**Background**

Growers of pot plants push a printed plastic label into every pot by hand, beside a moving conveyor. A small builder of nursery machines wants to offer them a label card insertion machine that is wheeled to whichever line is running. It expects to build 25 a year. This is a mid-priced machine: cost matters, but a stopped line costs the grower more.

**Goals**

- Label 5,000 small pots an hour on a belt that never stops, at up to 10 m/min.
- Handle a label 51 mm wide and 0.5 mm thick, with a body 98 mm high on a stake 19 by 70 mm, weighing 5 g. Body widths from 50 to 58 mm must also be possible.
- Put at least 55 mm of the stake into the soil.
- Serve pots of 9 to 27 cm, with the soil 970 to 1,130 mm above the floor and the rim up to 15 mm above the soil. The height must be set without tools.
- Cope with firm root balls that resist at 1.2 MPa, to a depth of 45 mm.
- Keep leaves out of the label's way.
- Hold at least 1,400 labels.

**Constraints**

- Mass up to 75 kg, wheeled by one person.
- At most 1,300 mm long and 1,050 mm wide, and able to pass a doorway 2,100 mm high.
- Stable on a 10 degree slope in any direction, at every setting, working or parked.
- Supply: 230 V, with at most 30 W for the machine itself, and compressed air at 6 bar through a 7.2 mm coupling nipple, at most 150 l/min.
- The conveyor (230 V, up to 8 A) plugs into the machine. An emergency stop must halt the conveyor and release all driven motion, and only a deliberate start may bring them back.
- Damp greenhouse, with soil, leaves and splashed water.

The designer's answer:

**What a thin stake can take**

The label sets the rules. Its stake has a second moment of 19 × 0.5³ / 12 = 0.2 mm⁴. With plastic of about 1,500 MPa and pinned ends, 70 mm of free stake buckles at π² × 1,500 × 0.2 / 70² = 0.6 N. Firm soil at 1.2 MPa on a tip of 9.5 mm² asks for 11 N. So I can't just push the label from above. It needs support almost down to the soil, and firm soil must be opened first.

The support is a chute of two sheet cheeks 1.5 mm apart, ending 23 mm above the soil. That clears a 15 mm rim by 8 mm and raises the buckling load to about 5.6 N, or four times that if the ends are well held. That is enough for loose soil, up to 5.6 / 9.5 = 0.6 MPa, and marginal for a firm root ball, so a separate punch works 140 mm upstream. A 16 mm cylinder at 3.5 bar gives 201 mm² × 0.35 MPa = 70 N. Over a 12 mm round rod that would be only 0.6 MPa, half of what firm soil asks for. So the punch is a flat stainless blade, 20 by 2.5 mm: 70 / 50 = 1.4 MPa, and its cut takes the stake's full 19 mm. It runs in a slot that is sawn into its bracket and shut by a cover. Its 80 mm stroke reaches 53 mm into the soil.

The belt never stops, so the label must leave with its pot. A closed tube would hold it back. My chute is open at both edges along the belt. The spacers between the cheeks end 10 mm above the top of the fully inserted label, which then slides out sideways.

**The push**

Each pot has 3,600 / 5,000 = 0.72 s. A servo axis would be quick, but hardly within 30 W, and the grower has air. A 16 by 200 mm round cylinder gives 121 N at 6 bar. A 20 mm bore would use over half as much air again for force that the label can't take.

The cylinder drives an aluminium slide on two hardened 12 mm rods, 110 mm apart, through a floating joint, so that rod and guides don't fight. The slide carries a 3 mm stainless blade. Two spring fingers grip the label's top edge and two 1 mm shoulders push it. The label's edge starts 18 mm below the shoulders, so it travels 182 mm and its stake ends 65 mm deep. A spring barb then snaps over the edge and keeps the label down as the blade rises.

Fast ends of stroke are the danger. I estimate 0.35 kg of moving parts and a peak of 1.45 m/s, so the cushions take ½ × 0.35 × 1.45² = 0.37 J. I specify cushions for 0.4 J, which leaves little in hand. That is why the slide is H-shaped and the blade has a narrow neck. Mass and end speed must still be measured on the first head; above 0.4 J it needs a shock absorber.

**One label out of a long stack**

A standing stack of 1,400 labels would put the loading height near 2 m. I lay the magazine flat at chest height, and labels hang by their shoulders on two rails. The follower's 800 mm stroke holds 800 / 0.5 = 1,600. A rod cylinder would need another 800 mm behind it and break the length limit, so the feed is rodless, with a 20 mm bore at 1.8 bar: 314 × 0.18 = 56 N. A full stack weighs 8 kg and drags with about 24 N at a friction of 0.3, so some 30 N is left. A profile rail beside the cylinder takes the follower's moments.

To single out a label, a sliding plate would need a gap held well within 0.5 mm, and printed labels warp. I use three 20 mm suction cups instead, rated 39 N together. They bow the first label past two lips that reach 1.2 mm over its edges, and the rest of the stack stays behind. A 25 mm bore, 25 mm stroke cylinder at 1.8 bar moves the cups, with 88 N out and 74 N back. Rails and lips slide sideways for other widths. Each width needs its own pusher, because the pusher must be wider than the gap between the lips, or it would bow the last labels through.

**Standing beside the belt**

Clamping to the conveyor would be steadiest, but every line has a different frame. Four feet rock on a greenhouse floor. I choose three: two braked castors, one on each side of the posts, and a telescopic prop under the magazine's outer end. The pot line runs 171 mm in front of the posts' centre line, so the rim of a 27 cm pot clears them by 26 mm.

The castor legs pull out 90 mm each. With 590 N on one wheel, the castor's rating, the leg sees 590 × 245 mm = 145 N m at the sleeve's mouth, about 117 MPa in 25 × 25 × 2 mm tube.

For height, 20 mm posts slide in 25 mm ones. Pins in holes would mean lifting the load by hand, so a 10 × 2 mm spindle in a bronze nut stands inside one post. For all 75 kg it needs 736 N × 4.5 mm × 0.2 = 0.66 N m, or 14 N at a 48 mm crank. It locks itself, since its slope of 0.07 is below a friction of about 0.12. The price is 125 turns for the full 250 mm.

The prop is loose while the crank turns, so somebody must hold the magazine's end, about 150 N by my mass estimate. If they let go, the machine tips that way, because both castors stand in one line. So the stand needs a back leg of its own, reaching as far as the prop and ending just clear of the floor. The machine must then be parked upright, as the 8 degree lean in the model would push that leg 110 mm into the floor.

**Building twenty-five**

No casting or press tool pays at this volume. The stand and carrier are mostly S235 tube and bar, sawn, drilled, welded and zinc-plated, with holes that let bath and water drain. The magazine sides, the head's covers and the chute cheeks are laser-cut 304, some of them bent. The head's plates and blocks are 6061, cut or milled, which keeps the overhang light. A welded carrier is never exact, so the head is 188 mm wide between arms 190 mm apart, stands on pins and takes a shim on each side.

Cylinders, valves, guides, castors, cabinet and controls are bought. Valves and control box ride on the carrier with the head, so no hose or lead crosses the height adjustment. The emergency stop opens a two-channel safety relay. It drops the conveyor's contactor and a dump valve that vents all four cylinders. The start button must be pressed to reset it. A bent polycarbonate deflector ploughs leaves aside.

The stand comes first, then the carrier, the magazine and feed, and the head, which is built on the bench until its slide falls by its own weight. The control box and hoses come last. For service the head's covers unscrew, and the guide rods can be blown clean through a port in each side.

**Check against the brief**

- 5,000 an hour: to be tested. Two strokes of 200 mm at 1 m/s and two of 25 mm at 0.3 m/s take 0.57 s, which leaves 0.15 s for valves and vacuum.
- Moving belt: missed by the punch; the label's part is to be tested. The last 65 mm take about 65 ms, and the pot moves 11 mm meanwhile. The spacers stand 82 mm apart, so a 51 mm label can follow 15 mm and a 58 mm one 12 mm. With each spacer 8 mm further in, the first would stop after 7 mm and lean. The punch is worse: at 600 mm/s it spends 2 × 53 / 600 = 0.18 s in the soil, while the pot moves 29 mm, so it may drag a slot or tip the pot. The punch must travel with the pot on a short slide, whose drive and room have to be worked out.
- Label widths: met. The guides set from 45 to 65 mm, against 50 to 58, with a pusher for each width.
- Stake depth: 65 mm by the stroke; to be tested, as firm soil may bend the stake and a timer turns the blade back.
- Pot sizes: met, also for straight pots of 27 cm. The near post's socket for the pot guides, 106 mm below the soil, ends 6 mm behind the line of the rim. Flush with the post's back, it would stand 9 mm inside that line. The clamp bolt of the far post's guide holder is only 0.7 mm behind it, and must move to another face of its sleeve.
- Soil height: met, 928 to 1,178 mm against 970 to 1,130, set by crank and wing screws, with a helper at the magazine.
- Firm root balls: to be tested. The stroke reaches 53 mm, and the punch pushes with 1.4 MPa against 1.2. That takes 1.2 × 50 = 60 N of its 70 and leaves only 10 N for friction on its flanks. If they need more, its elbows must be sealed at a higher pressure. Real root balls must also show whether the stake finds so thin a cut, and how fast soil wears the punch's slot.
- Leaves: to be tested.
- Magazine: met, 1,600 flat labels; warped ones may take up to 0.57 mm each before the count falls below 1,400.
- Mass: I estimate 64 kg against 75; to be weighed. That leaves 11 kg for the back leg, the ballast and the punch's slide, and whether it is enough has to be worked out.
- Size: met. About 1,150 mm long with the coiled lead, 930 mm wide with the legs out, and 1,823 mm high when lowered, against 1,300, 1,050 and 2,100.
- 10 degree slope: missed. I estimate just over 10 degrees upright, legs out and at the drawn height, near its lowest, but only about 8 at full height and 4 to 6 parked with the legs in. Castors that trail toward the prop take about a sixth off the upright forward figures. Until the base is changed, it must stand on a level floor, working or parked. At full height a push of some 85 N on the stop button may also lift the prop. The legs must be fixed out, the castors moved forward and ballast added low down, sized for 10 degrees and a hard push on that button within 1,050 mm and 75 kg.
- Electrical draw: to be measured. The known 24 V loads are 0.93 A, or 22 W, before the contactor's coil and supply losses.
- Air: to be tested. The cylinders take 0.72 l a cycle, or 60 l/min; hoses and ejector add to that.
- Emergency stop: met in the circuit; to be proved on the first machine. Once vented, the slide and the punch may sink by their own weight. The slide's is about 3.4 N; whether a hand below calls for rod locks has to be settled before release.
- Conveyor supply: 8 A is within the 10 A breaker. The contactor's 16 A has no duty class yet: for a motor it must be rated for 8 A in AC-3. The motor's starting current is to be tested.
- Splashed water: to be tested. The cabinet is IP66, the photocell IP67 and the valves IP65. The conveyor's socket carries 230 V, so it is a splashproof one with a lid: IP44 with its plug in, if that plug is an IP44 one too. The machine's own mains plug has no stated rating yet: it must be an IP44 one as well.
- Wheeling by one person: to be tested. The prop has no wheel, so that person carries some 150 N at the magazine's end; if that is too much, the back leg needs a castor.
- Stopped lines: to be tested. The grip springs and the barb flex up to 5,000 times an hour, and their fatigue has to be worked out.
- Cost: not costed; the parts have to be priced for 25 a year.

The model you see next still lacks the punch's slide, the back leg, the changes to the legs, castors and ballast, the clamp bolt's move, and the ratings of the mains plug and the contactor. I can't release it before all of them are made.

design.py (build123d, millimetres) builds the pieces and their assembly, and ends with product, the parts list, where each made piece names the folder of its shop programs. Its other words: bodies: what moves as one, the first standing still; joins: how the copies of a body hold; joints: a tree, each at 0 in the pose drawn; stops: copies that meet at the end of a range; couples: gears, screws, belts and cables; cables: drawn only; order: each copy with the way it comes from, and how far; show: about six seconds of the product at work; prop: only held or worked on; yearly: how many are made in a year; spec: the ratings, loads, sizes and flows of such a product; drives: what moves each axis; tools: tool points with their payload. Part 1 of 4:

FILE: design.py
"""Pneumatic plant label inserter on a wheeled stand.

The machine's frame: x along the magazine toward the head, y along the foot bar, z up the posts.
"""
import math
from collections import namedtuple

from build123d import *


LEAN = 8

# The label that the guides are set for: its body stands on the lower rails, and its stake hangs between them and goes 65 into the soil
LABEL_W, LABEL_BODY, STAKE_W = 51, 98, 19  # 168 long with its stake

# Square precision tube to EN 10305-5, with the inside seam scarfed
TUBE_S, TUBE_M, TUBE_L = 20, 25, 30
TUBE_WALL, TUBE_R = 2, 3
VENT, DRAIN, DRAIN_OFF = 10, 4, 8.3  # plating bath and water drain from the posts, the far one's in a corner beside the standpipe
CLAMP_HOLE, CLAMP_SCREW, CLAMP_FROM_END = 10.5, 20, 20  # the hole centres the collar of a weld nut M8 to DIN 929
WELD_NUT_AF, WELD_NUT_H, WELD_NUT_COLLAR = 14, 6.5, 0.8
FLAT_W, FLAT_T = 30, 12  # one flat bar for lugs, end bars and the lower rails

# Stand. It works and is wheeled upright with its legs right out, and then tips at 11 degrees toward the box and 10 forward, or 9 and 8 at full height.
# Parked with the legs in it tips at under 6. Until its base is changed, it must stand on a level floor, working or parked
CASTOR_H, CASTOR_D, CASTOR_W, CASTOR_TRAIL, CASTOR_TYRE_R, CASTOR_STEM = 100, 75, 25, 30, 5, 40
CASTOR_Y, FOOT_END_Y, FOOT_LEG_L, FOOT_SLEEVE_L = 290, 341, 335, 330
LEG_PLUG_H = 4
LEG_IN, LEG_OUT = 2 * (FOOT_END_Y - FOOT_LEG_L), 90  # until the legs meet, and out to their stop screws
LEG_STOP_Y, LEG_STOP_D, LEG_SLOT_W = 110, 4, 6
CASTOR_SPACER_D, CASTOR_SPACER_L = 16, TUBE_M - 2 * TUBE_WALL - 0.3  # keeps the stem's nut from crushing the leg
FOOT_Z = CASTOR_H + TUBE_M / 2
POST_Y, POST_FOOT_Z, LOWER_POST_L = 105, FOOT_Z + TUBE_L / 2, 540

# Height spindle, inside the far post
HEIGHT_DOWN, HEIGHT_UP = 5, 245
SPINDLE_D, SPINDLE_PITCH, SPINDLE_L = 10, 2, 306  # a trapezoidal thread
STANDPIPE_D, STANDPIPE_WALL, STANDPIPE_PILOT = 15, 1, 1.5
JOURNAL_D, THRUST_D, THRUST_H = 8, 16, 5  # thrust ball bearing F8-16M
NUT_H, NUT_SPIGOT_D, NUT_SPIGOT_L = 20, 12.9, 10
COLLAR_D, COLLAR_H, COLLAR_BORE_L, PIN_D = 15, 20, 14, 3
CAP_D, CAP_H, CAP_CHAMFER, CAP_SPIGOT_D, CAP_SPIGOT_L, CAP_BORE = 25, 12, 2, 16.2, 6, JOURNAL_D + 0.2
HUB_D, HUB_H, HUB_BORE_L, HUB_PIN_Z, HUB_ROD_Z, HUB_PLAY = 16, 40, 27, 12, 34, 0.8
CRANK_D, CRANK_TAIL, CRANK_THROW, CRANK_RISE, CRANK_R, CRANK_ANGLE = 6, 9, 48, 54, 9, 117

# Carrier: arms and cross bar are solid, and all that hangs on the side of the box is tube or plate
NEAR_POST_WALL, FAR_POST_WALL = 3, 1.5  # the near post carries the box, and the far one leaves 1 all round the standpipe
POST_TOP_Z, UPPER_POST_L, ARM_L = 1210, 1040, 190
ARM_Z, INSIDE_Y = POST_TOP_Z - TUBE_S / 2, POST_Y - TUBE_S / 2
LUG_L, LUG_XS = 120, (25, 117)
COLLAR_Z = POST_TOP_Z - CAP_SPIGOT_L - THRUST_H - COLLAR_H
NUT_Z = COLLAR_Z - HEIGHT_DOWN - NUT_H
SPINDLE_Z = COLLAR_Z + COLLAR_BORE_L - SPINDLE_L
STOP_PIN_Z = NUT_Z - NUT_SPIGOT_L - HEIGHT_UP - PIN_D / 2
HUB_Z = POST_TOP_Z + CAP_H + HUB_PLAY
CARRIER_T, CARRIER_ARM_W, CARRIER_SPINE_W = 5, 40, 150
HANGER_Y, HANGER_Z, HANGER_L, HANGER_SLEEVE_Z, HANGER_SLEEVE_L, HANGER_BOLT_Z = -318, 700, 315, 690, 173, 756
HANGER_X = CARRIER_T
AIR_RAIL_Z, AIR_RAIL_L, AIR_BOLT_YS = 741, 235, (-127, -272)

# Holders for the pot guides
HOLDER_Z, HOLDER_L, STUB_L, RISER_L = 674, 50, 22, 36
SOCKET_L, SOCKET_SCREW = 55, 15
NEAR_SOCKET_X, NEAR_SOCKET_Z, HANGER_SOCKET_Z = 30, 817, 721  # the near one's mouth stays behind the rim of a 27 cm pot

# Magazine
MAG_Z, MAG_H, MAG_X0, MAG_L, MAG_T, MAG_FLANGE, MAG_NOTCH = 1130, 140, -828, 960, 3, 20, 38
MAG_WEB = MAG_H - 4 * MAG_T
WINDOW_D, WINDOW_X0, WINDOW_PITCH, WINDOWS = 100, -558, 120, 5
SLOT_W, SLOT_L, LOWER_SLOT_X, UPPER_SLOT_X = 9, 110, -680, -655
SLIDER_W, SLIDER_T, SLIDER_L, SLIDER_STUD, SLIDER_BOLT = 20, 10, 50, 36, 15
STUD_SPAN, STUD_L = 738, 110
STUD_HEAD, STUD_SUNK = 17.9, 0.3  # a countersunk head to ISO 10642, under the face that guides the labels
MAG_BOLT_PITCH = 90
BAR_L, BAR_SCREW_XS = 2 * (INSIDE_Y - MAG_T), (-815, -803)
BAR_DZ = (MAG_WEB - FLAT_T) / 2
LOWER_RAIL_X, UPPER_RAIL_X, RAIL_L = -783, -788, 935  # the lower rails carry the labels 3 past the gate
LOWER_RAIL_Y, LOWER_RAIL_Z, UPPER_RAIL_Y, UPPER_RAIL_Z, UPPER_RAIL_H = STAKE_W / 2 + 0.5, 1105, LABEL_W / 2 + 0.2, 1168, 40
FEED_STROKE, FEED_BORE, FEED_L, FEED_W, FEED_X0, FEED_Y, FEED_CAP = 800, 20, 930, 30, -822, 27, 22
CARRIAGE_L, CARRIAGE_H, CARRIAGE_HOLES = 70, 12, 40
FEED_Z = MAG_Z - MAG_WEB / 2 - FEED_W / 2
CARRIAGE_X = FEED_X0 + (FEED_L - FEED_STROKE) / 2
BEAM_Y = FEED_Y + FEED_W + 1  # the follower's guide lies on a beam beside the cylinder
GUIDE_X0, GUIDE_L, GUIDE_W, GUIDE_H, GUIDE_PITCH, GUIDE_END, GUIDE_SINK = -788, 885, 12, 8, 25, 5, 4.5  # miniature profile rail 12
RUNNER_L, RUNNER_W, RUNNER_H, RUNNER_GAP, RUNNER_HOLES, RUNNER_THREAD = 45.4, 27, 13, 3, 20, 3.5  # its long carriage
FOLLOWER_T, FOLLOWER_REACH, FOLLOWER_NOSE, DRIVE_HOLE = 5, 95, (-30, 14), 10
PADDLE_T, PADDLE_W, PADDLE_H = 5, 16, 96
PUSHER_T, PUSHER_W, PUSHER_H, PUSHER_Z, PUSHER_HOLES = 6, LABEL_W - 1, 64, 1154, 32

# Prop
RAKE, PROP_X, PROP_Z, PROP_SLEEVE_L = 2.5, -841, 1197, 150
PROP_L, PROP_SPARE, PROP_LEG_L, PROP_FOOT_H, PLUG_DEEP = 1000, 160, 575, 8, 13
PROP_CLAMP_FROM_END = 12
PROP_WALL = NEAR_POST_WALL  # two wing screws bite on it

# Head, in a frame on the insertion cylinder's axis at the height of the arms
HEAD_X, HEAD_FRONT, HEAD_BACK, HEAD_TOP, HEAD_BOTTOM = 183, -20, 15, 357, -70
SIDE_T, GATE_X, GATE_T, GATE_TOP = 12, -34, 12, 75
SHIM_T = 1  # between the head and each arm, chosen to suit the carrier as welded
HEAD_HALF = INSIDE_Y - SHIM_T
SIDE_Y, BLOCK_HALF = HEAD_HALF - SIDE_T / 2, HEAD_HALF - SIDE_T
SIDE_FOOT, SIDE_STEP_Z = (-8, -105), 55  # the sides reach down to the chute and back to the deflector
SIDE_PIN_D, SIDE_PIN_L, REST_PIN_XS = 4, 20, (-29, 11)  # the head stands on the arms by two pins a side
PORT_SCREW_AT = (0, 196)
HEAD_BOLT_XS = (-23, 3)
BLOCK_H, FOOT_BLOCK_Z, BLADE_WAY_X, BLADE_WAY_W, SHIELD_SCREW_Y = 20, 60, -10, 60, 40
HEAD_CAP_T, HEAD_CAP_LIP = 3, 2
COVER_T, COVER_Z, COVER_NOTCH_W, COVER_NOTCH_H, COVER_SCREW_ZS = 2, 90, 116, 25, (110, 230, 320)
EJECTOR_SCREW_YS, EJECTOR_Y = (-32, -14), -23
ROD_D, ROD_Y, ROD_L = 12, 55, 295
SLIDE_T, SLIDE_W, SLIDE_H, SLIDE_Z, SLIDE_NOTCH_W, SLIDE_ARCH, SLIDE_WAIST = 22, 128, 50, 283, 92, 15, 25
SLIDE_AXIS = 12.5  # from the blade's face to the rods and the cylinder
MILLED_R = 7  # inside corners of the milled blocks
BUSH_SEAT, BUSH_L, BUSH_FLANGE = 14, 15, 20
BLADE_T, BLADE_W, BLADE_HEAD_H, BLADE_NECK, BLADE_FOOT_H, BLADE_TAPER = 3, 46, 16, (8, 18), 42, 14  # the neck widens from the foot to the head
BLADE_NOTCH, BLADE_SCREW_Y, BLADE_SCREW_Z = (11, 32), 15, SLIDE_Z + (SLIDE_ARCH + SLIDE_WAIST) / 2
BLADE_Z = LOWER_RAIL_Z + FLAT_W / 2 + LABEL_BODY + 2 - ARM_Z  # the label passes under it
FINGER_Y, FINGER_W, FINGER_T, FINGER_R, FINGER_SCREW_ZS = 14.5, 8, 0.3, 1.5, (46, 54)  # the fingers and their screws pass beside the cups
BLADE_FOOT_W = 2 * FINGER_Y + FINGER_W
FINGER_PAD, TONGUE_W = 16, 5
SHOULDER_T, SHOULDER_Z, SHOULDER_L = 1, 36, 22
FINGER_RUN = ((23, -6), (8, 41), (8.5, 0))  # straights and the bends after them
GATE_WINDOW, GATE_SCREW_ZS, GATE_PORT = ((45, -5), (33, 22)), (-55, 25, 62), (-58, 40)
LIP_T, LIP_Y, LIP_W, LIP_H, LIP_TAIL, LIP_TAPER, LIP_Z = 1.5, LABEL_W / 2 - 1.2, 50, 86, 44, (10, 21), -35
LIP_SCREW_Y, LIP_SCREW_PITCH, LIP_TRAVEL = 60, 28, 16
PICK_Y, PICK_Z, PICK_STROKE, PICK_BODY, PICK_L, PICK_HOLES, PICK_NOSE = 40, 45, 25, 39.5, 64, 26, 6
PICK_ARM_X, PICK_ARM_T, PICK_PIN, PICK_PIN_D, PICK_PIN_L = 1, 12, (58, 10), 8, 60
CUP_ZS, CUP_D, CUP_H, CUP_BOSS, CUP_PORT_Z, CUP_PORT_DEPTH = (-54, -32, -10), 20, 12, 12, -62, 7.5
GALLERY_L = 50  # the vacuum drilling ends in the top cup's hole
PICK_SPACER_L = PICK_ARM_X - (GATE_X - GATE_T + PICK_NOSE + PICK_STROKE)
SPACER_D, SPACER_SEAT, SPACER_SPIGOT_L = 12, 9, 4
SPACER_SPIGOT_D = SPACER_SEAT - 0.1
INSERT_STROKE, REED_ZS = 200, (214, 64)

# Chute under the head: two cheeks keep the label straight down to the pot, and it leaves between them with the pot
CHUTE_X, CHUTE_GAP, CHEEK_T, CHEEK_W, CHEEK_FOOT_W, CHUTE_BOTTOM = -12, 1.5, 2, 110, 60, -244
CHUTE_SLOT, CHUTE_MOUTH_ZS, CHUTE_FLARES = BLADE_FOOT_W + 3, (-99, -224), ((25, 10), (35, 20))  # mouths for the label's body and its stake; angle and length of their flares
CHUTE_SCREW_Y, CHUTE_SCREW_Z, CHUTE_SCREW_PITCH, CHUTE_STRIP, PACKER_T = 48, -129, 34, (14, 50), 10  # the spacers leave the label room to follow the pot
BRIDGE_T, BRIDGE_LEG, BRIDGE_SCREW_ZS = 12, 24, (-78, -97)
BRIDGE_X = CHUTE_X + CHUTE_GAP / 2 + CHEEK_T + PACKER_T
STRIPPER_Z, STRIPPER_W, STRIPPER_SCREWS, STRIPPER_RUN = -108, 8, (5, 15), ((20, 27), (32, -117), (6, 0))

# Round cylinders, 16 mm bore to ISO 6432
BARREL_D, END_CAP_D, END_CAP_L, NOSE_D, NOSE_L, DEAD_L, PISTON_ROD_D, ROD_OUT = 17.3, 20, 12, 16, 17, 52, 6, 38

# Punch: a flat blade under a square head; its blunt end rests inside its guide
PUNCH_X, PUNCH_Y, PUNCH_STROKE, PUNCH_W, PUNCH_T, PUNCH_L = HEAD_X + CHUTE_X, -140, 80, 20, 2.5, 214  # the length is with its head
PUNCH_HEAD_W, PUNCH_HEAD_L, PUNCH_PLAY = 12, 18, 0.25  # play on each side, for a slot from a 3 mm saw
PUNCH_COVER_T, PUNCH_COVER_PITCH = 3, (14, 75)

# Its bracket, by height in the head and distance from the head's side
BRACKET_T, BRACKET_FOOT, BRACKET_SPINE, BRACKET_REACH, BRACKET_NOTCH = 25, 28, 35, 59, (12, 27)  # the notch clears the arm
BRACKET_TOP, BRACKET_SEAT_ZS, BRACKET_GUIDE_ZS, BRACKET_SCREW_ZS, BRACKET_PIN_ZS = 50, (26, 12), (-135, -240), (41, -59), (20, -48)

# Leaf deflector
GUARD_T, GUARD_X, GUARD_Z, GUARD_H, GUARD_Y, GUARD_R = 3, 205, 954, 376, 100, 10
GUARD_RUN = ((308, 60), (100, 0))
GUARD_CORNER, GUARD_WING_H, GUARD_SCREW_ZS = (24, 55), 165, (-50, 45)

SENSOR_T, SENSOR_AT, SENSOR_TILT, SENSOR_HOLES = 3, (122, 1006), 40, 20
SENSOR_OUTLINE = ((102, 1186), (102, 985), (143, 985), (143, 1003), (117, 1036), (141, 1048), (141, 1086), (132, 1098), (132, 1186))

# Control box, a stock wall cabinet, in a frame on its back: u to the right seen from the door, v up, w toward the door
BOX_Y, BOX_Z, BOX_SIZE, BOX_DEPTH, BOX_T, BOX_R = -317, 1124, 300, 131, 1.5, 3
DOOR_DEPTH, DOOR_W = 22, 158
BOX_STUD, BOX_STUD_HOLE, BOX_STUD_L = 120, 8.5, 16
OPENING_U, OPENING_H, RIM_H, RIM_LIP, SEAL_W, SEAL_T = (-130, 100), 260, 20, 5, 10, 6
HINGE_U, HINGE_W, HINGE_T, HINGE_ARM, HINGE_REACH, HINGE_PLAY = 142, 150, 8, 9, 28, 2
PANEL_U, PANEL_SIZE, PANEL_T, PANEL_W, PANEL_HOLES = -15, (214, 244), 2, 12, (190, 220)
DIN_VS, DIN_L, DIN_HOLES, DIN_H = (72, -52), 200, 180, 7.5  # 35 mm top-hat rail to EN 60715
GLANDS, GLAND_H = [(u, w) for w in (40, 69) for u in (-75, -30, 15, 60)], 23
EARTH_V, EARTH_W = -30, 59
DOOR_EARTH_AT = (70, -105)
STOP_AT, BUTTONS_AT, LOCK_AT, BUTTON_HOLE = (0, -11), ((-32, 72), (32, 72)), (-106, 0), 22.3

# Air plate, with the middles of its units in y and z
AIR_T, AIR_X = 5, -TUBE_S / 2 - TUBE_S
AIR_OUTLINE = ((-98, 672), (-328, 672), (-328, 790), (-240, 790), (-240, 850), (-175, 850), (-175, 825), (-98, 825))
FILTER_AT, FEED_REGULATOR_AT, ISLAND_AT, DUMP_AT, SWITCH_AT = (-300, 692), (-150, 686), (-135, 800), (-200, 764), (-207, 822)
UNIT_HOLES = 24

PX, NX, PY, NY, PZ, NZ = (1, 0, 0), (-1, 0, 0), (0, 1, 0), (0, -1, 0), (0, 0, 1), (0, 0, -1)
UP, DOWN = (Align.CENTER, Align.CENTER, Align.MIN), (Align.CENTER, Align.CENTER, Align.MAX)
SIDES = (-1, 1)
BREAK = 0.5  # lead-in on turned ends and reamed holes
DRILL_POINT = 0.3  # in diameters
PITCH = {3: 0.5, 4: 0.7, 5: 0.8, 6: 1, 8: 1.25, 10: 1.5, 16: 1.5}
CLEAR = {3: 3.4, 4: 4.5, 5: 5.5, 6: 6.6, 8: 8.5, 10: 10.5, 16: 16.2}


# Features that many pieces share

Bore = namedtuple("Bore", "kind at along d depth", defaults=[0])  # kind: drill, ream or tap through; sunk for a thread under a stud's head, blind for a blind thread, port for a plain blind hole


def core_depth(hole):
    """How deep the tap drill goes under a blind thread."""
    return hole.depth + 3 * PITCH[hole.d]


def bore(holes):
    """Cuts drilled, reamed and tapped holes into the part that is being built."""
    for hole in holes:
        with Locations(Plane(hole.at, z_dir=hole.along)):
            Cylinder(hole.d / 2, hole.depth, align=UP, mode=Mode.SUBTRACT)
            if hole.kind == "blind":
                Cylinder((hole.d - PITCH[hole.d]) / 2, core_depth(hole), align=UP, mode=Mode.SUBTRACT)
            if hole.kind == "port":
                with Locations((0, 0, hole.depth)):
                    Cone(hole.d / 2, 0, DRILL_POINT * hole.d, align=UP, mode=Mode.SUBTRACT)
            if hole.kind == "sunk":
                Cone(STUD_HEAD / 2 + STUD_SUNK, 0, STUD_HEAD / 2 + STUD_SUNK, align=UP, mode=Mode.SUBTRACT)
            if hole.kind == "ream":
                Cone(hole.d / 2 + BREAK, hole.d / 2, BREAK, align=UP, mode=Mode.SUBTRACT)
                with Locations((0, 0, hole.depth)):
                    Cone(hole.d / 2, hole.d / 2 + BREAK, BREAK, align=DOWN, mode=Mode.SUBTRACT)


def block(x, y, z, mode=Mode.ADD):
    """A box between two values on each axis, in the part that is being built."""
    with Locations((sum(x) / 2, sum(y) / 2, sum(z) / 2)):
        Box(abs(x[1] - x[0]), abs(y[1] - y[0]), abs(z[1] - z[0]), mode=mode)


def rod(start, along, d, length, mode=Mode.ADD):
    """A cylinder from a point along a direction, in the part that is being built."""
    with Locations(Plane(start, z_dir=along)):
        Cylinder(d / 2, length, align=UP, mode=mode)


def hexagon(across_flats, z, height, mode=Mode.ADD):
    """A hexagonal prism on the z axis, in the part that is being built."""
    with BuildSketch(Plane.XY.offset(z)) as outline:
        RegularPolygon(across_flats / 2, 6, major_radius=False)
    extrude(outline.sketch, height, mode=mode)


def square_tube(size, length, holes=(), wall=TUBE_WALL):
    with BuildPart() as tube:
        with BuildSketch():
            RectangleRounded(size, size, TUBE_R)
            RectangleRounded(size - 2 * wall, size - 2 * wall, max(TUBE_R - wall, BREAK), mode=Mode.SUBTRACT)
        extrude(amount=length)
        bore(holes)
    return tube.part


def bar(width, depth, length, holes=()):
    with BuildPart() as cut:
        Box(width, depth, length, align=UP)
        bore(holes)
    return cut.part


def wall_hole(size, z, d=CLAMP_HOLE, side=1):
    """A hole through a square tube's +x or -x wall."""
    return Bore("drill", (side * size / 2, 0, z), (-side, 0, 0), d, 2 * TUBE_WALL)


def cross_hole(size, z, d):
    """A hole along x through both walls of a tube, or through a shaft."""
    return Bore("drill", (size / 2, 0, z), NX, d, size)


def turned(profile, holes=()):
    """A round piece from its half section, as (radius, z)."""
    with BuildPart() as piece:
        with BuildSketch(Plane.XZ):
            Polygon(*profile, align=None)
        revolve(axis=Axis.Z)
        bore(holes)
    return piece.part


def ring(outside, inside, height):
    return turned([(inside / 2, 0), (outside / 2, 0), (outside / 2, height), (inside / 2, height)])


def channel(width, legs, t):
    """Section of a sheet bent to a U with an inside radius of t; its back lies on y = 0."""
    with BuildSketch() as section:
        with Locations((0, legs)):
            RectangleRounded(width, 2 * legs, 2 * t)
            RectangleRounded(width - 2 * t, 2 * (legs - t), t, mode=Mode.SUBTRACT)
            Rectangle(width, legs, align=(Align.CENTER, Align.MIN), mode=Mode.SUBTRACT)
    return section.sketch


def bent_strip(run, t, r):
    """Section of a strip that starts along +x on y = 0; run lists each straight and the bend after it."""
    here, heading, edges = Vector(0, t / 2), 0, []
    for straight, bend in run:
        ahead = Vector(1, 0).rotate(Axis.Z, heading)
        edges.append(Edge.make_line(here, here := here + ahead * straight))
        if bend:
            centre = here + ahead.rotate(Axis.Z, math.copysign(90, bend)) * (r + t / 2)
            edges.append(Edge.make_tangent_arc(here, ahead, here := centre + (here - centre).rotate(Axis.Z, bend)))
        heading += bend
    with BuildSketch() as section:
        trace(Wire(edges), line_width=t)
    return section.sketch


def milled(outline, inside, t, holes):
    """A block on z = 0 from its outline; the cutter rounds the corners listed as inside."""
    with BuildPart() as piece:
        with BuildSketch() as blank:
            Polygon(*outline, align=None)
            fillet([corner for corner in blank.vertices() if any(math.dist((corner.X, corner.Y), spot) < 0.01 for spot in inside)], MILLED_R)
        extrude(amount=t, dir=PZ)
        bore(holes)
    return piece.part


def plate(outline, t, corner=0, holes=(), drilled=()):
    """A flat piece on z = 0 from its outline; holes, as (x, y, d), are cut with it, the drilled ones afterwards."""
    with BuildPart() as piece:
        with BuildSketch() as blank:
            Polygon(*outline, align=None)
            if corner:
                fillet(blank.vertices(), corner)
            for x, y, d in holes:
                with Locations((x, y)):
                    Circle(d / 2, mode=Mode.SUBTRACT)
        extrude(amount=t, dir=PZ)
        bore(drilled)
    return piece.part


def rectangle(x0, x1, y0, y1):
    return [(x0, y0), (x1, y0), (x1, y1), (x0, y1)]


def mirrored(half):
    """An outline that is symmetric about x = 0, from its right half."""
    return [*half, *[(-x, y) for x, y in reversed(half)]]


def grid(pitch_x, pitch_y):
    return [(a * pitch_x / 2, b * pitch_y / 2) for a in SIDES for b in SIDES]


# Stand

FOOT_SLEEVE_HOLES = [*[wall_hole(TUBE_L, z) for z in (CLAMP_FROM_END, FOOT_SLEEVE_L - CLAMP_FROM_END)],
                     *[wall_hole(TUBE_L, FOOT_SLEEVE_L / 2 + s * POST_Y, d, -1) for s, d in zip(SIDES, (VENT, STANDPIPE_D))],
                     Bore("drill", (-TUBE_L / 2, DRAIN_OFF, FOOT_SLEEVE_L / 2 + POST_Y + DRAIN_OFF), PX, DRAIN, TUBE_WALL),
                     *[Bore("tap", (0, -TUBE_L / 2, FOOT_SLEEVE_L / 2 + s * LEG_STOP_Y), PY, LEG_STOP_D, TUBE_WALL) for s in SIDES]]
LEG_SLOT_Z, LEG_SLOT_L = FOOT_END_Y - LEG_STOP_Y + (LEG_OUT - LEG_IN) / 2, LEG_IN + LEG_OUT + LEG_STOP_D
FOOT_LEG_HOLES = [cross_hole(TUBE_M, FOOT_END_Y - CASTOR_Y, CLEAR[10])]
LOWER_POST_HOLES = [wall_hole(TUBE_M, LOWER_POST_L - CLAMP_FROM_END)]
STANDPIPE_L = NUT_Z - POST_FOOT_Z + STANDPIPE_PILOT


def make_foot_sleeve():
    return square_tube(TUBE_L, FOOT_SLEEVE_L, FOOT_SLEEVE_HOLES)


def make_foot_leg():
    with BuildPart() as leg:
        add(square_tube(TUBE_M, FOOT_LEG_L, FOOT_LEG_HOLES))
        with BuildSketch(Plane((0, TUBE_M / 2, LEG_SLOT_Z), x_dir=PZ, z_dir=NY)):
            SlotOverall(LEG_SLOT_L, LEG_SLOT_W)
        extrude(amount=TUBE_WALL, mode=Mode.SUBTRACT)
    return leg.part


def make_castor_spacer():
    return ring(CASTOR_SPACER_D, CLEAR[10], CASTOR_SPACER_L)


def make_lower_post():
    return square_tube(TUBE_M, LOWER_POST_L, LOWER_POST_HOLES)


def make_standpipe():
    return ring(STANDPIPE_D, STANDPIPE_D - 2 * STANDPIPE_WALL, STANDPIPE_L)


# Height spindle and crank

SPINDLE_THREAD_L, SPINDLE_SEAT, JOURNAL_SEAT = SPINDLE_L - COLLAR_BORE_L, SPINDLE_D + 0.1, JOURNAL_D + 0.1
JOURNAL_TOP = POST_TOP_Z + CAP_H + HUB_BORE_L - 1 - COLLAR_Z
SPINDLE_HOLES = [cross_hole(SPINDLE_D, z - SPINDLE_Z, PIN_D) for z in (STOP_PIN_Z, COLLAR_Z + COLLAR_BORE_L / 2)]
COLLAR_HOLES = [cross_hole(COLLAR_D, COLLAR_BORE_L / 2, PIN_D), cross_hole(JOURNAL_D, HUB_Z + HUB_PIN_Z - COLLAR_Z, PIN_D)]
HUB_HOLES = [cross_hole(HUB_D, HUB_PIN_Z, PIN_D), cross_hole(HUB_D, HUB_ROD_Z, CRANK_D + 0.1)]


def shank(d, z0, z1):
    """The outside of a round from z0 up to z1, with both ends broken."""
    return [(d / 2 - BREAK, z0), (d / 2, z0 + BREAK), (d / 2, z1 - BREAK), (d / 2 - BREAK, z1)]


def spigot(d, length):
    """The outside of a spigot under z = 0, with its lead-in."""
    return [(d / 2 - BREAK, -length), (d / 2, BREAK - length), (d / 2, 0)]


def make_spindle():
    return turned([(0, 0), *shank(SPINDLE_D, 0, SPINDLE_L), (0, SPINDLE_L)], SPINDLE_HOLES)


def make_spindle_nut():
    r = STANDPIPE_D / 2
    return turned([(SPINDLE_D / 2, -NUT_SPIGOT_L), *spigot(NUT_SPIGOT_D, NUT_SPIGOT_L), (r, 0), (r, NUT_H - BREAK), (r - BREAK, NUT_H), (SPINDLE_D / 2, NUT_H)])


def make_thrust_collar():
    """Stands on the spindle's end and carries the ball bearing; its journal runs up through the post's cap to the crank."""
    socket = [(0, COLLAR_BORE_L), (SPINDLE_SEAT / 2, COLLAR_BORE_L), (SPINDLE_SEAT / 2, 0)]
    return turned([*socket, *shank(COLLAR_D, 0, COLLAR_H), (JOURNAL_D / 2, COLLAR_H), *shank(JOURNAL_D, 0, JOURNAL_TOP)[2:], (0, JOURNAL_TOP)], COLLAR_HOLES)


def make_post_cap():
    r = CAP_D / 2
    return turned([(CAP_BORE / 2, -CAP_SPIGOT_L), *spigot(CAP_SPIGOT_D, CAP_SPIGOT_L), (r, 0), (r, CAP_H - CAP_CHAMFER), (r - CAP_CHAMFER, CAP_H), (CAP_BORE / 2, CAP_H)])


def make_crank_hub():
    return turned([(0, HUB_BORE_L), (JOURNAL_SEAT / 2, HUB_BORE_L), (JOURNAL_SEAT / 2, 0), *shank(HUB_D, 0, HUB_H), (0, HUB_H)], HUB_HOLES)


def make_crank():
    with BuildPart() as crank:
        with BuildLine(Plane.XZ):
            FilletPolyline((-CRANK_TAIL, 0), (CRANK_THROW, 0), (CRANK_THROW, CRANK_RISE), radius=CRANK_R)
        with BuildSketch(Plane.YZ.offset(-CRANK_TAIL)):
            Circle(CRANK_D / 2)
        sweep()
        chamfer(crank.faces().filter_by(GeomType.PLANE).edges(), BREAK)
    return crank.part


# Carrier

ARM_HOLES = [cross_hole(TUBE_S, HEAD_X + x - TUBE_S / 2, CLEAR[6]) for x in HEAD_BOLT_XS]
CROSS_BAR_L = 2 * INSIDE_Y
CROSS_BAR_HOLES = [cross_hole(TUBE_S, INSIDE_Y + y, CLEAR[6]) for y in (FEED_Y, BEAM_Y)]  # wide for M5, as the frame is welded
AIR_RAIL_HOLES = [cross_hole(TUBE_S, -INSIDE_Y - y, CLEAR[6]) for y in AIR_BOLT_YS]
LUG_Z = POST_TOP_Z - TUBE_S - LUG_L
LUG_HOLES = [Bore("drill", (FLAT_T / 2, 0, MAG_Z + s * MAG_BOLT_PITCH / 2 - LUG_Z), NX, CLEAR[6], FLAT_T) for s in SIDES]
HOLDER_HOLES = [wall_hole(TUBE_M, CLAMP_FROM_END)]
HANGER_SLEEVE_HOLES = [wall_hole(TUBE_M, HANGER_BOLT_Z - HANGER_SLEEVE_Z)]
SOCKET_HOLES = [wall_hole(TUBE_S, SOCKET_SCREW)]


def make_near_post():
    return square_tube(TUBE_S, UPPER_POST_L, wall=NEAR_POST_WALL)


def make_far_post():
    return square_tube(TUBE_S, UPPER_POST_L, wall=FAR_POST_WALL)


def make_arm():
    return bar(TUBE_S, TUBE_S, ARM_L, ARM_HOLES)


def make_cross_bar():
    return bar(TUBE_S, TUBE_S, CROSS_BAR_L, CROSS_BAR_HOLES)


def make_lug():
    return bar(FLAT_T, FLAT_W, LUG_L, LUG_HOLES)


def make_box_carrier():
    """A fork that reaches from the near post behind the box, drawn in the box's u and v."""
    post, tip = BOX_Y + POST_Y + TUBE_S / 2, BOX_SIZE / 2
    inner, outer = BOX_STUD - CARRIER_ARM_W / 2, BOX_STUD + CARRIER_ARM_W / 2
    spine, shoulder = post + CARRIER_SPINE_W, POST_TOP_Z - BOX_Z - 5
    outline = [(post, -outer), (tip, -outer), (tip, -inner), (spine, -inner), (spine, inner), (tip, inner), (tip, outer), (post + outer - shoulder, outer), (post, shoulder)]
    return plate(outline, CARRIER_T, 3, [(u, v, BOX_STUD_HOLE) for u, v in grid(2 * BOX_STUD, 2 * BOX_STUD)])


def make_hanger():
    return square_tube(TUBE_S, HANGER_L)


def make_air_rail():
    return square_tube(TUBE_S, AIR_RAIL_L, AIR_RAIL_HOLES)


def make_holder_sleeve():
    return square_tube(TUBE_M, HOLDER_L, HOLDER_HOLES)


def make_holder_stub():
    return bar(TUBE_S, TUBE_S, STUB_L)


def make_holder_riser():
    return bar(TUBE_S, TUBE_S, RISER_L)


def make_hanger_sleeve():
    return square_tube(TUBE_M, HANGER_SLEEVE_L, HANGER_SLEEVE_HOLES)


def make_guide_socket():
    return square_tube(TUBE_S, SOCKET_L, SOCKET_HOLES)


# Magazine and prop

SLOT_XS = [x + k * STUD_SPAN for x in (LOWER_SLOT_X, UPPER_SLOT_X) for k in (0, 1)]
RAIL_HOLES, UPPER_RAIL_HOLES = [[Bore("sunk", (FLAT_T / 2, 0, x + k * STUD_SPAN), NX, 8, FLAT_T) for k in (0, 1)]
                                for x in (LOWER_SLOT_X - LOWER_RAIL_X, UPPER_SLOT_X - UPPER_RAIL_X)]
SLIDER_HOLES = [cross_hole(SLIDER_T, SLIDER_STUD, CLEAR[8]), Bore("tap", (SLIDER_T / 2, 0, SLIDER_BOLT), NX, 8, SLIDER_T)]
PROP_SLEEVE_HOLES = [wall_hole(TUBE_M, CLAMP_FROM_END)]
PROP_LEG_HOLES = [wall_hole(TUBE_M, PROP_LEG_L - PROP_CLAMP_FROM_END)]


def bar_front(side):
    """Where the lower (-1) or upper (1) end bar meets the raked sleeve."""
    drop = PROP_Z - (MAG_Z + side * BAR_DZ - FLAT_T / 2)
    return PROP_X + TUBE_M / 2 / math.cos(math.radians(RAKE)) + drop * math.tan(math.radians(RAKE))


def bar_holes(side):
    ends = [Bore("blind", (x - bar_front(side) - FLAT_W / 2, s * BAR_L / 2, 0), (0, -s, 0), 5, 11) for x in BAR_SCREW_XS for s in SIDES]
    feed = [Bore("drill", (FEED_X0 + FEED_CAP / 2 - bar_front(side) - FLAT_W / 2, y, FLAT_T / 2), NZ, CLEAR[5], FLAT_T) for y in (FEED_Y, BEAM_Y)]
    return ends + feed if side < 0 else ends


def end_bar(side):
    with BuildPart() as end:
        Box(FLAT_W, BAR_L, FLAT_T)
        bore(bar_holes(side))
    return end.part


def make_top_bar():
    return end_bar(1)


def make_bottom_bar():
    return end_bar(-1)


def magazine_openings():
    """Windows, slots and bolt holes of a side, along x from its outer end."""
    with BuildSketch() as openings:
        with Locations(*[(WINDOW_X0 - MAG_X0 + k * WINDOW_PITCH, 0) for k in range(WINDOWS)]):
            Circle(WINDOW_D / 2)
        with Locations(*[(x - MAG_X0, 0) for x in SLOT_XS]):
            RectangleRounded(SLOT_W, SLOT_L, 2)
        with Locations(*[(x - MAG_X0, s * MAG_BOLT_PITCH / 2) for x in LUG_XS for s in SIDES]):
            Circle(CLEAR[6] / 2)
        with Locations(*[(x - MAG_X0, s * BAR_DZ) for x in BAR_SCREW_XS for s in SIDES]):
            Circle(CLEAR[5] / 2)
    return openings.sketch


def make_magazine_side():
    with BuildPart() as side:
        extrude(Plane.YZ.offset(MAG_NOTCH) * channel(MAG_H, MAG_FLANGE, MAG_T), MAG_L - MAG_NOTCH, dir=PX)
        block((0, MAG_NOTCH), (-MAG_WEB / 2, MAG_WEB / 2), (0, MAG_T))
        extrude(magazine_openings(), MAG_T, dir=PZ, mode=Mode.SUBTRACT)
    return side.part


def make_label_rail():
    return bar(FLAT_T, FLAT_W, RAIL_L, RAIL_HOLES)


def make_upper_rail():
    return bar(FLAT_T, UPPER_RAIL_H, RAIL_L, UPPER_RAIL_HOLES)


def make_slider():
    """Rides on a slot: the rail's stud passes through it, and the tip of a bolt keeps it upright."""
    return bar(SLIDER_T, SLIDER_W, SLIDER_L, SLIDER_HOLES)


BEAM_TOP = FEED_Z + FEED_W / 2
FOLLOWER_Z = BEAM_TOP + RUNNER_H
GUIDE_HOLES = range(GUIDE_END, GUIDE_L, GUIDE_PITCH)
GUIDE_SCREWS = GUIDE_HOLES[::5]
RUNNER_SCREWS = grid(RUNNER_HOLES, RUNNER_HOLES)
BEAM_HOLES = [Bore("blind", (FEED_W / 2, 0, FEED_CAP / 2), NX, 5, 10), Bore("blind", (-FEED_W / 2, 0, -FEED_X0), PX, 5, 10),
              *[Bore("blind", (FEED_W / 2, 0, GUIDE_X0 - FEED_X0 + x), NX, 3, 6) for x in GUIDE_SCREWS]]
FOLLOWER_HOLES = [Bore("drill", (x, BEAM_Y + y, FOLLOWER_T), NZ, CLEAR[3], FOLLOWER_T) for x, y in RUNNER_SCREWS]
PADDLE_HOLES = [Bore("drill", (0, PUSHER_Z - FOLLOWER_Z - FOLLOWER_T + s * PUSHER_HOLES / 2, PADDLE_T), NZ, CLEAR[4], PADDLE_T) for s in SIDES]
PUSHER_TAPS = [Bore("tap", (0, s * PUSHER_HOLES / 2, PUSHER_T), NZ, 4, PUSHER_T) for s in SIDES]


def make_guide_beam():
    """Bright square bar as high as the feed cylinder, so that both lie between the same two bars."""
    return bar(FEED_W, FEED_W, FEED_L, BEAM_HOLES)


def make_follower_foot():
    """Rides on the guide, which takes all moments. The cylinder only pushes it, by two screw heads that stand loose in its holes."""
    back, side, front = -CARRIAGE_L / 2, BEAM_Y + FEED_W / 2, FOLLOWER_REACH + PADDLE_T + PUSHER_T - 1
    outline = [(back, FOLLOWER_NOSE[0]), (front, FOLLOWER_NOSE[0]), (front, FOLLOWER_NOSE[1]), (-back, side), (back, side)]
    return plate(outline, FOLLOWER_T, 2, [(s * CARRIAGE_HOLES / 2, FEED_Y, DRIVE_HOLE) for s in SIDES], FOLLOWER_HOLES)


def make_follower_paddle():
    """A tongue that runs between the rails at any height that they are set to."""
    return plate(rectangle(-PADDLE_W / 2, PADDLE_W / 2, 0, PADDLE_H), PADDLE_T, drilled=PADDLE_HOLES)


def make_pusher():
    """Cut to suit the label. It is wider than the gap between the lips, so it presses the last labels on them by their edges, and can't bow them through."""
    return plate(rectangle(-PUSHER_W / 2, PUSHER_W / 2, -PUSHER_H / 2, PUSHER_H / 2), PUSHER_T, 3, drilled=PUSHER_TAPS)


def make_prop_sleeve():
    return square_tube(TUBE_M, PROP_SLEEVE_L, PROP_SLEEVE_HOLES)


def make_prop():
    return square_tube(TUBE_S, PROP_L, wall=PROP_WALL)


def make_prop_leg():
    return square_tube(TUBE_M, PROP_LEG_L, PROP_LEG_HOLES)


# Head

TOP_BLOCK_Z = HEAD_TOP - BLOCK_H
BLOCK_SCREWS = [(0, TOP_BLOCK_Z + BLOCK_H / 2), (2, FOOT_BLOCK_Z + BLOCK_H / 2)]
REST_PINS, BRACKET_PINS = [(x, (TUBE_S + SIDE_PIN_D) / 2) for x in REST_PIN_XS], [(CHUTE_X, z) for z in BRACKET_PIN_ZS]
HEAD_SIDE_HOLES = [*[Bore("tap", (x, 0, SIDE_T), NZ, 6, SIDE_T) for x in HEAD_BOLT_XS],
                   *[Bore("drill", (x, z, SIDE_T), NZ, CLEAR[6], SIDE_T) for x, z in BLOCK_SCREWS],
                   *[Bore("blind", (x, z, SIDE_T / 2), along, 4, 8) for x, along in ((HEAD_FRONT, PX), (HEAD_BACK, NX)) for z in COVER_SCREW_ZS],
                   *[Bore("blind", (GATE_X, z, SIDE_T / 2), PX, 5, 10) for z in GATE_SCREW_ZS],
                   *[Bore("blind", (GUARD_X - HEAD_X, z, SIDE_T / 2), NX, 5, 10) for z in GUARD_SCREW_ZS],
                   *[Bore("drill", (BRIDGE_X + BRIDGE_T / 2, z, SIDE_T), NZ, CLEAR[5], SIDE_T) for z in BRIDGE_SCREW_ZS],
                   *[Bore("tap", (x, z, SIDE_T), NZ, 6, SIDE_T) for x, z in (PORT_SCREW_AT, *[(CHUTE_X, z) for z in BRACKET_SCREW_ZS])],
                   *[Bore("drill", (x, z, SIDE_T), NZ, SIDE_PIN_D, SIDE_T) for x, z in REST_PINS + BRACKET_PINS]]
ROD_SEATS = [Bore("ream", (0, s * ROD_Y, BLOCK_H), NZ, ROD_D, BLOCK_H) for s in SIDES]
TOP_BLOCK_HOLES = [*ROD_SEATS, Bore("tap", (0, 0, BLOCK_H), NZ, NOSE_D, BLOCK_H)]
TOP_BLOCK_SIDE_HOLES = [*[Bore("blind", (BLOCK_SCREWS[0][0], s * BLOCK_HALF, BLOCK_H / 2), (0, -s, 0), 6, 15) for s in SIDES],
                        *[Bore("blind", (HEAD_FRONT, y, BLOCK_H / 2), PX, 4, 10) for y in EJECTOR_SCREW_YS]]
FOOT_BLOCK_SIDE_HOLES = [*[Bore("blind", (BLOCK_SCREWS[1][0], s * BLOCK_HALF, BLOCK_H / 2), (0, -s, 0), 6, 15) for s in SIDES],
                         *[Bore("blind", (HEAD_FRONT, s * SHIELD_SCREW_Y, BLOCK_H / 2), PX, 4, 8) for s in SIDES],
                         *[Bore("tap", (HEAD_BACK, s * ROD_Y, BLOCK_H / 2), NX, 5, HEAD_BACK - ROD_D / 2 + 1) for s in SIDES]]
SLIDE_BORES = [*[Bore("ream", (s * ROD_Y, SLIDE_H, SLIDE_AXIS), NY, BUSH_SEAT, SLIDE_H) for s in SIDES], Bore("tap", (0, SLIDE_WAIST, SLIDE_AXIS), NY, 6, SLIDE_WAIST - SLIDE_ARCH)]
SLIDE_HOLES = [Bore("tap", (s * BLADE_SCREW_Y, BLADE_SCREW_Z - SLIDE_Z, SLIDE_T), NZ, 5, SLIDE_T) for s in SIDES]
BLADE_HOLES = [Bore("tap", (s * FINGER_Y, z - BLADE_Z, BLADE_T), NZ, 3, BLADE_T) for s in SIDES for z in FINGER_SCREW_ZS]
PICK_SCREWS = [(PICK_Y + a, PICK_Z + b) for a, b in grid(PICK_HOLES, PICK_HOLES)]
LIP_SCREWS = [(s * LIP_SCREW_Y, LIP_Z + k * LIP_SCREW_PITCH / 2) for s in SIDES for k in SIDES]
GATE_HOLES = [*[Bore("drill", (s * SIDE_Y, z, GATE_T), NZ, CLEAR[5], GATE_T) for s in SIDES for z in GATE_SCREW_ZS],
              *[Bore("drill", (y, z, GATE_T), NZ, CLEAR[5], GATE_T) for y, z in PICK_SCREWS],
              *[Bore("tap", (y, z, GATE_T), NZ, 4, GATE_T) for y, z in LIP_SCREWS],
              Bore("tap", (*GATE_PORT, GATE_T), NZ, 5, GATE_T), Bore("ream", (*PICK_PIN, GATE_T), NZ, PICK_PIN_D + 2, GATE_T)]
PICK_ARM_HOLES = [Bore("drill", (PICK_Y, PICK_Z, 0), PZ, CLEAR[6], PICK_ARM_T), Bore("port", (PICK_Y, PICK_Z, 0), PZ, SPACER_SEAT, SPACER_SPIGOT_L + 1),
                  Bore("ream", (*PICK_PIN, 0), PZ, PICK_PIN_D, PICK_ARM_T),
                  *[Bore("blind", (0, z, 0), PZ, 5, 6) for z in CUP_ZS]]
PICK_ARM_EDGE = PICK_PIN[0] + 12
PICK_ARM_EDGE_HOLES = [Bore("port", (0, CUP_PORT_Z, CUP_PORT_DEPTH), PY, 4.2, GALLERY_L), Bore("blind", (0, CUP_PORT_Z, CUP_PORT_DEPTH), PY, 5, 6),
                       Bore("tap", (PICK_ARM_EDGE, PICK_PIN[1], PICK_ARM_T / 2), NX, 5, PICK_ARM_EDGE - PICK_PIN[0] - PICK_PIN_D / 2 + 1)]


def make_head_side():
    """Both sides have the holes for the punch. The screw at half height shuts a port through which the guide rods are blown clean"""
    back = GUARD_X - HEAD_X
    outline = [(GATE_X, HEAD_BOTTOM), SIDE_FOOT, (back, SIDE_FOOT[1]), (back, SIDE_STEP_Z), (HEAD_BACK, SIDE_STEP_Z + back - HEAD_BACK),
               (HEAD_BACK, HEAD_TOP), (HEAD_FRONT, HEAD_TOP), (HEAD_FRONT, COVER_Z - 2), (GATE_X, GATE_TOP - 3)]
    return plate(outline, SIDE_T, drilled=HEAD_SIDE_HOLES)


def make_head_shim():
    """A fork that is pushed in over both bolts before they are drawn tight."""
    with BuildPart() as shim:
        add(plate(rectangle(GATE_X, HEAD_BACK, 1 - TUBE_S / 2, TUBE_S / 2 - 1), SHIM_T, 2, [(HEAD_BOLT_XS[1], 0, CLEAR[6])]))
        block((GATE_X, HEAD_BOLT_XS[1]), (-CLEAR[6] / 2, CLEAR[6] / 2), (0, SHIM_T), Mode.SUBTRACT)
    return shim.part


def make_top_block():
    return plate(rectangle(HEAD_FRONT, HEAD_BACK, -BLOCK_HALF, BLOCK_HALF), BLOCK_H, drilled=TOP_BLOCK_HOLES + TOP_BLOCK_SIDE_HOLES)


def make_foot_block():
    """Shuts the head from below, but for the blade's way."""
    floor, mouth = [[(x, s * BLADE_WAY_W / 2) for s in SIDES] for x in (BLADE_WAY_X, HEAD_FRONT)]
    outline = [*rectangle(HEAD_FRONT, HEAD_BACK, -BLOCK_HALF, BLOCK_HALF), mouth[1], floor[1], floor[0], mouth[0]]
    return milled(outline, floor, BLOCK_H, ROD_SEATS + FOOT_BLOCK_SIDE_HOLES)


def make_finger_shield():
    """Fills the front cover's notch, where the slide comes down on the foot block; the deflector covers the notch at the back."""
    wide, narrow, step = BLOCK_HALF - 0.5, COVER_NOTCH_W / 2 - 1, COVER_Z - FOOT_BLOCK_Z - 1
    half = [(wide, 0), (wide, step), (narrow, step), (narrow, step + COVER_NOTCH_H)]
    return plate(mirrored(half), COVER_T, 1, [(s * SHIELD_SCREW_Y, BLOCK_H / 2, CLEAR[4]) for s in SIDES])


def make_head_cap():
    reach = COVER_T + HEAD_CAP_LIP
    return plate(rectangle(HEAD_FRONT - reach, HEAD_BACK + reach, -HEAD_HALF - HEAD_CAP_LIP, HEAD_HALF + HEAD_CAP_LIP), HEAD_CAP_T, 2, [(0, 0, CLEAR[16])])


def make_head_cover():
    top, notch = HEAD_TOP - COVER_Z, COVER_NOTCH_W / 2
    screws = [(s * SIDE_Y, z - COVER_Z) for s in SIDES for z in COVER_SCREW_ZS] + [(y, top - BLOCK_H / 2) for y in EJECTOR_SCREW_YS]
    return plate(mirrored([(notch, COVER_NOTCH_H), (notch, 0), (HEAD_HALF, 0), (HEAD_HALF, top)]), COVER_T, 1, [(y, z, CLEAR[4]) for y, z in screws])

def make_slide():
    """Two long ears for the bushes, with the floating joint sunk between them on a slim bar: it is kept light for the cylinder's cushions."""
    inner, outer = SLIDE_NOTCH_W / 2, SLIDE_W / 2
    with BuildPart() as slide:
        with BuildSketch() as outline:
            Polygon(*mirrored([(inner, SLIDE_ARCH), (inner, 0), (outer, 0), (outer, SLIDE_H), (inner, SLIDE_H), (inner, SLIDE_WAIST)]), align=None)
            fillet(outline.vertices().filter_by_position(Axis.Y, SLIDE_ARCH, SLIDE_WAIST), MILLED_R)
        extrude(amount=SLIDE_T, dir=PZ)
        bore(SLIDE_HOLES + SLIDE_BORES)
    return slide.part


def make_blade():
    """Runs in the chute's slot; the notch in its foot passes the stripper."""
    under, top = [BLADE_SCREW_Z - BLADE_Z + s * BLADE_HEAD_H / 2 for s in SIDES]
    wide, neck, root, foot = [width / 2 for width in (BLADE_W, *BLADE_NECK, BLADE_FOOT_W)]
    half = [(BLADE_NOTCH[0] / 2, BLADE_NOTCH[1]), (BLADE_NOTCH[0] / 2, 0), (foot, 0), (foot, BLADE_FOOT_H), (neck, BLADE_FOOT_H + BLADE_TAPER),
            (root, under - BLADE_TAPER), (wide, under), (wide, top)]
    return plate(mirrored(half), BLADE_T, 2, [(s * BLADE_SCREW_Y, BLADE_SCREW_Z - BLADE_Z, CLEAR[5]) for s in SIDES], BLADE_HOLES)


FINGER_HOLES = [(SHOULDER_Z + SHOULDER_L - z, 0, CLEAR[3]) for z in FINGER_SCREW_ZS]


def make_shoulder():
    """Its lower edge pushes the label home."""
    return plate(rectangle(0, SHOULDER_L, -FINGER_W / 2, FINGER_W / 2), SHOULDER_T, holes=FINGER_HOLES)


def make_grip_spring():
    """Its tongue presses the label on the blade with about 1 N, and carries it down the chute until the stripper takes it off."""
    with BuildPart() as finger:
        extrude(Plane.XZ * bent_strip(FINGER_RUN, FINGER_T, FINGER_R), TONGUE_W / 2, both=True)
        block((0, FINGER_PAD), (-FINGER_W / 2, FINGER_W / 2), (0, FINGER_T))
        bore([Bore("drill", (x, y, 0), PZ, d, FINGER_T) for x, y, d in FINGER_HOLES])
    return finger.part


def make_gate():
    (wide, step), (narrow, top) = GATE_WINDOW
    half = [(narrow, top), (narrow, step), (wide, step), (wide, HEAD_BOTTOM), (HEAD_HALF, HEAD_BOTTOM), (HEAD_HALF, GATE_TOP)]
    return plate(mirrored(half), GATE_T, 4, [(PICK_Y, PICK_Z, 14)], GATE_HOLES)


def make_gate_lip():
    """Set in its slots to reach over the labels' edge from their foot up: the cups bow the first label past it, and the stack stays behind."""
    half = [(0, LIP_H / 2), (LIP_TAPER[0], LIP_H / 2), (LIP_TAPER[1], LIP_TAIL / 2), (LIP_W, LIP_TAIL / 2)]
    with BuildPart() as lip:
        add(plate([*[(x, -y) for x, y in half], *reversed(half)], LIP_T, 3))
        with BuildSketch(), Locations(*[(LIP_SCREW_Y - LIP_Y, s * LIP_SCREW_PITCH / 2) for s in SIDES]):
            SlotCenterToCenter(LIP_TRAVEL, CLEAR[4])
        extrude(amount=LIP_T, mode=Mode.SUBTRACT)
    return lip.part


def make_pick_arm():
    """Reaches round in front of the stack; one drilling from below takes the vacuum to all cups."""
    top = CUP_ZS[-1] + CUP_BOSS
    outline = [(-CUP_BOSS, CUP_PORT_Z), (20, CUP_PORT_Z), (PICK_ARM_EDGE, 0), (PICK_ARM_EDGE, 20), (PICK_Y + 10, PICK_Z + 11),
               (PICK_Y - 10, PICK_Z + 11), (PICK_Y - 10, top), (-CUP_BOSS, top)]
    return plate(outline, PICK_ARM_T, 6, drilled=PICK_ARM_HOLES + PICK_ARM_EDGE_HOLES)


def make_pick_spacer():
    inside, outside = CLEAR[6] / 2, SPACER_D / 2
    return turned([(inside, -SPACER_SPIGOT_L), *spigot(SPACER_SPIGOT_D, SPACER_SPIGOT_L), (outside, 0), (outside, PICK_SPACER_L), (inside, PICK_SPACER_L)])


# Chute

CHUTE_SCREWS = [(y, CHUTE_SCREW_Z + z) for y, z in grid(2 * CHUTE_SCREW_Y, CHUTE_SCREW_PITCH)]
CHEEK_MOUTHS = [z - CHUTE_BOTTOM for z in CHUTE_MOUTH_ZS]
CHEEK_TABS = [*[(CHEEK_MOUTHS[0], s * (CHEEK_W + CHUTE_SLOT) / 4, (CHEEK_W - CHUTE_SLOT) / 2, CHUTE_FLARES[0]) for s in SIDES],
              (CHEEK_MOUTHS[1], 0, CHUTE_SLOT - 3 * CHEEK_T, CHUTE_FLARES[1])]  # root, middle, width, flare
STRIP_OUTLINE = rectangle(*[s * size / 2 for size in CHUTE_STRIP for s in SIDES])
PACKER_HOLES = [Bore("drill", (0, s * CHUTE_SCREW_PITCH / 2, PACKER_T), NZ, CLEAR[5], PACKER_T) for s in SIDES]
BRIDGE_HOLES = [*[Bore("tap", (y, z, BRIDGE_T), NZ, 5, BRIDGE_T) for y, z in CHUTE_SCREWS],
                *[Bore("tap", (0, STRIPPER_Z - down, BRIDGE_T), NZ, 3, BRIDGE_T) for down in STRIPPER_SCREWS],
                *[Bore("blind", (s * BLOCK_HALF, z, BRIDGE_T / 2), (-s, 0, 0), 5, 10) for s in SIDES for z in BRIDGE_SCREW_ZS]]


def cheek_face():
    """The flat part of a cheek, along x from its lower edge, with a relief on each side of the stake's mouth."""
    (top, throat), tab = CHEEK_MOUTHS, CHEEK_TABS[2][2] / 2
    half = [(0, CHEEK_FOOT_W / 2), (2 * throat, CHEEK_W / 2), (top, CHEEK_W / 2), (top, CHUTE_SLOT / 2), (throat - CHEEK_T, CHUTE_SLOT / 2), (throat - CHEEK_T, tab), (throat, tab)]
    with BuildSketch() as face:
        Polygon(*[(x, -y) for x, y in half], *reversed(half), align=None)
        with Locations(*[(z - CHUTE_BOTTOM, y) for y, z in CHUTE_SCREWS]):
            Circle(CLEAR[5] / 2, mode=Mode.SUBTRACT)
    return face.sketch


def make_chute_cheek():
    """Holds the label's body by its edges and the stake all over. The stake comes in through the slot, which ends a finger's room of 25 under the blade's stroke.
    The stripper bends the stake aside on its way, so the stake's mouth is the wider one."""
    with BuildPart() as cheek:
        extrude(cheek_face(), CHEEK_T, dir=PZ)
        for root, middle, width, (angle, length) in CHEEK_TABS:
            flare = bent_strip(((CHEEK_T, angle), (length, 0)), CHEEK_T, CHEEK_T)
            extrude(Pos(root - CHEEK_T, middle) * (Plane.XZ * flare), width / 2, both=True)
    return cheek.part


def make_chute_spacer():
    return plate(STRIP_OUTLINE, CHUTE_GAP, 2, [(*hole.at[:2], hole.d) for hole in PACKER_HOLES])


def make_chute_packer():
    """Leaves the grip springs room in front of the bridge."""
    return plate(STRIP_OUTLINE, PACKER_T, drilled=PACKER_HOLES)


def make_chute_bridge():
    low, high = [CHUTE_SCREW_Z + s * CHUTE_STRIP[1] / 2 for s in SIDES]
    inner = BLOCK_HALF - BRIDGE_LEG
    half = [(CHEEK_W / 2 + 3, low), (BLOCK_HALF, SIDE_FOOT[1] - 3), (BLOCK_HALF, HEAD_BOTTOM), (inner, HEAD_BOTTOM), (inner, high)]
    return plate(mirrored(half), BRIDGE_T, 3, drilled=BRIDGE_HOLES)


def make_stripper():
    """A barb that the label presses aside on its way down. It springs out over the label's top edge at the end of the stroke, and keeps it down when the blade rises."""
    with BuildPart() as barb:
        extrude(Plane.XZ * bent_strip(STRIPPER_RUN, FINGER_T, FINGER_R), STRIPPER_W / 2, both=True)
        bore([Bore("drill", (x, 0, 0), PZ, CLEAR[3], FINGER_T) for x in STRIPPER_SCREWS])
    return barb.part


# Punch, deflector and brackets

PUNCH_OUT = -PUNCH_Y - HEAD_HALF
BRACKET_FACE = PUNCH_OUT + PUNCH_W / 2 + PUNCH_PLAY  # the guide's slot is sawn in from here, and a cover shuts it
PUNCH_GUIDE_Z = sum(BRACKET_GUIDE_ZS) / 2
PUNCH_COVER_SCREWS = grid(*PUNCH_COVER_PITCH)
BRACKET_HOLES = [Bore("tap", (BRACKET_SEAT_ZS[0], PUNCH_OUT, BRACKET_T / 2), NX, NOSE_D, NOSE_L),
                 *[Bore("blind", (PUNCH_GUIDE_Z + z, BRACKET_FACE, BRACKET_T / 2 + x), NY, 4, 8) for x, z in PUNCH_COVER_SCREWS],
                 *[Bore("drill", (z, 0, BRACKET_T / 2), PY, CLEAR[6], BRACKET_FOOT) for z in BRACKET_SCREW_ZS],
                 *[Bore("port", (z, 0, BRACKET_T / 2), PY, SIDE_PIN_D + 0.2, SIDE_PIN_L - SIDE_T + 2) for z in BRACKET_PIN_ZS]]
PUNCH_THREAD = Bore("blind", (0, 0, PUNCH_HEAD_L), NZ, 6, 12)
GUARD_SCREWS = [(GUARD_Y - s * SIDE_Y, ARM_Z + z - GUARD_Z) for s in SIDES for z in GUARD_SCREW_ZS]
SENSOR_SCREWS = [(SENSOR_AT[0] + s * SENSOR_HOLES / 2 * math.sin(math.radians(SENSOR_TILT)), SENSOR_AT[1] + s * SENSOR_HOLES / 2 * math.cos(math.radians(SENSOR_TILT))) for s in SIDES]
SENSOR_ORIGIN = (LUG_XS[1], MAG_Z)


def from_origin(points, origin):
    return [(a - origin[0], b - origin[1]) for a, b in points]


SENSOR_TAPS = [Bore("tap", (x, z, SENSOR_T), NZ, 3, SENSOR_T) for x, z in from_origin(SENSOR_SCREWS, SENSOR_ORIGIN)]
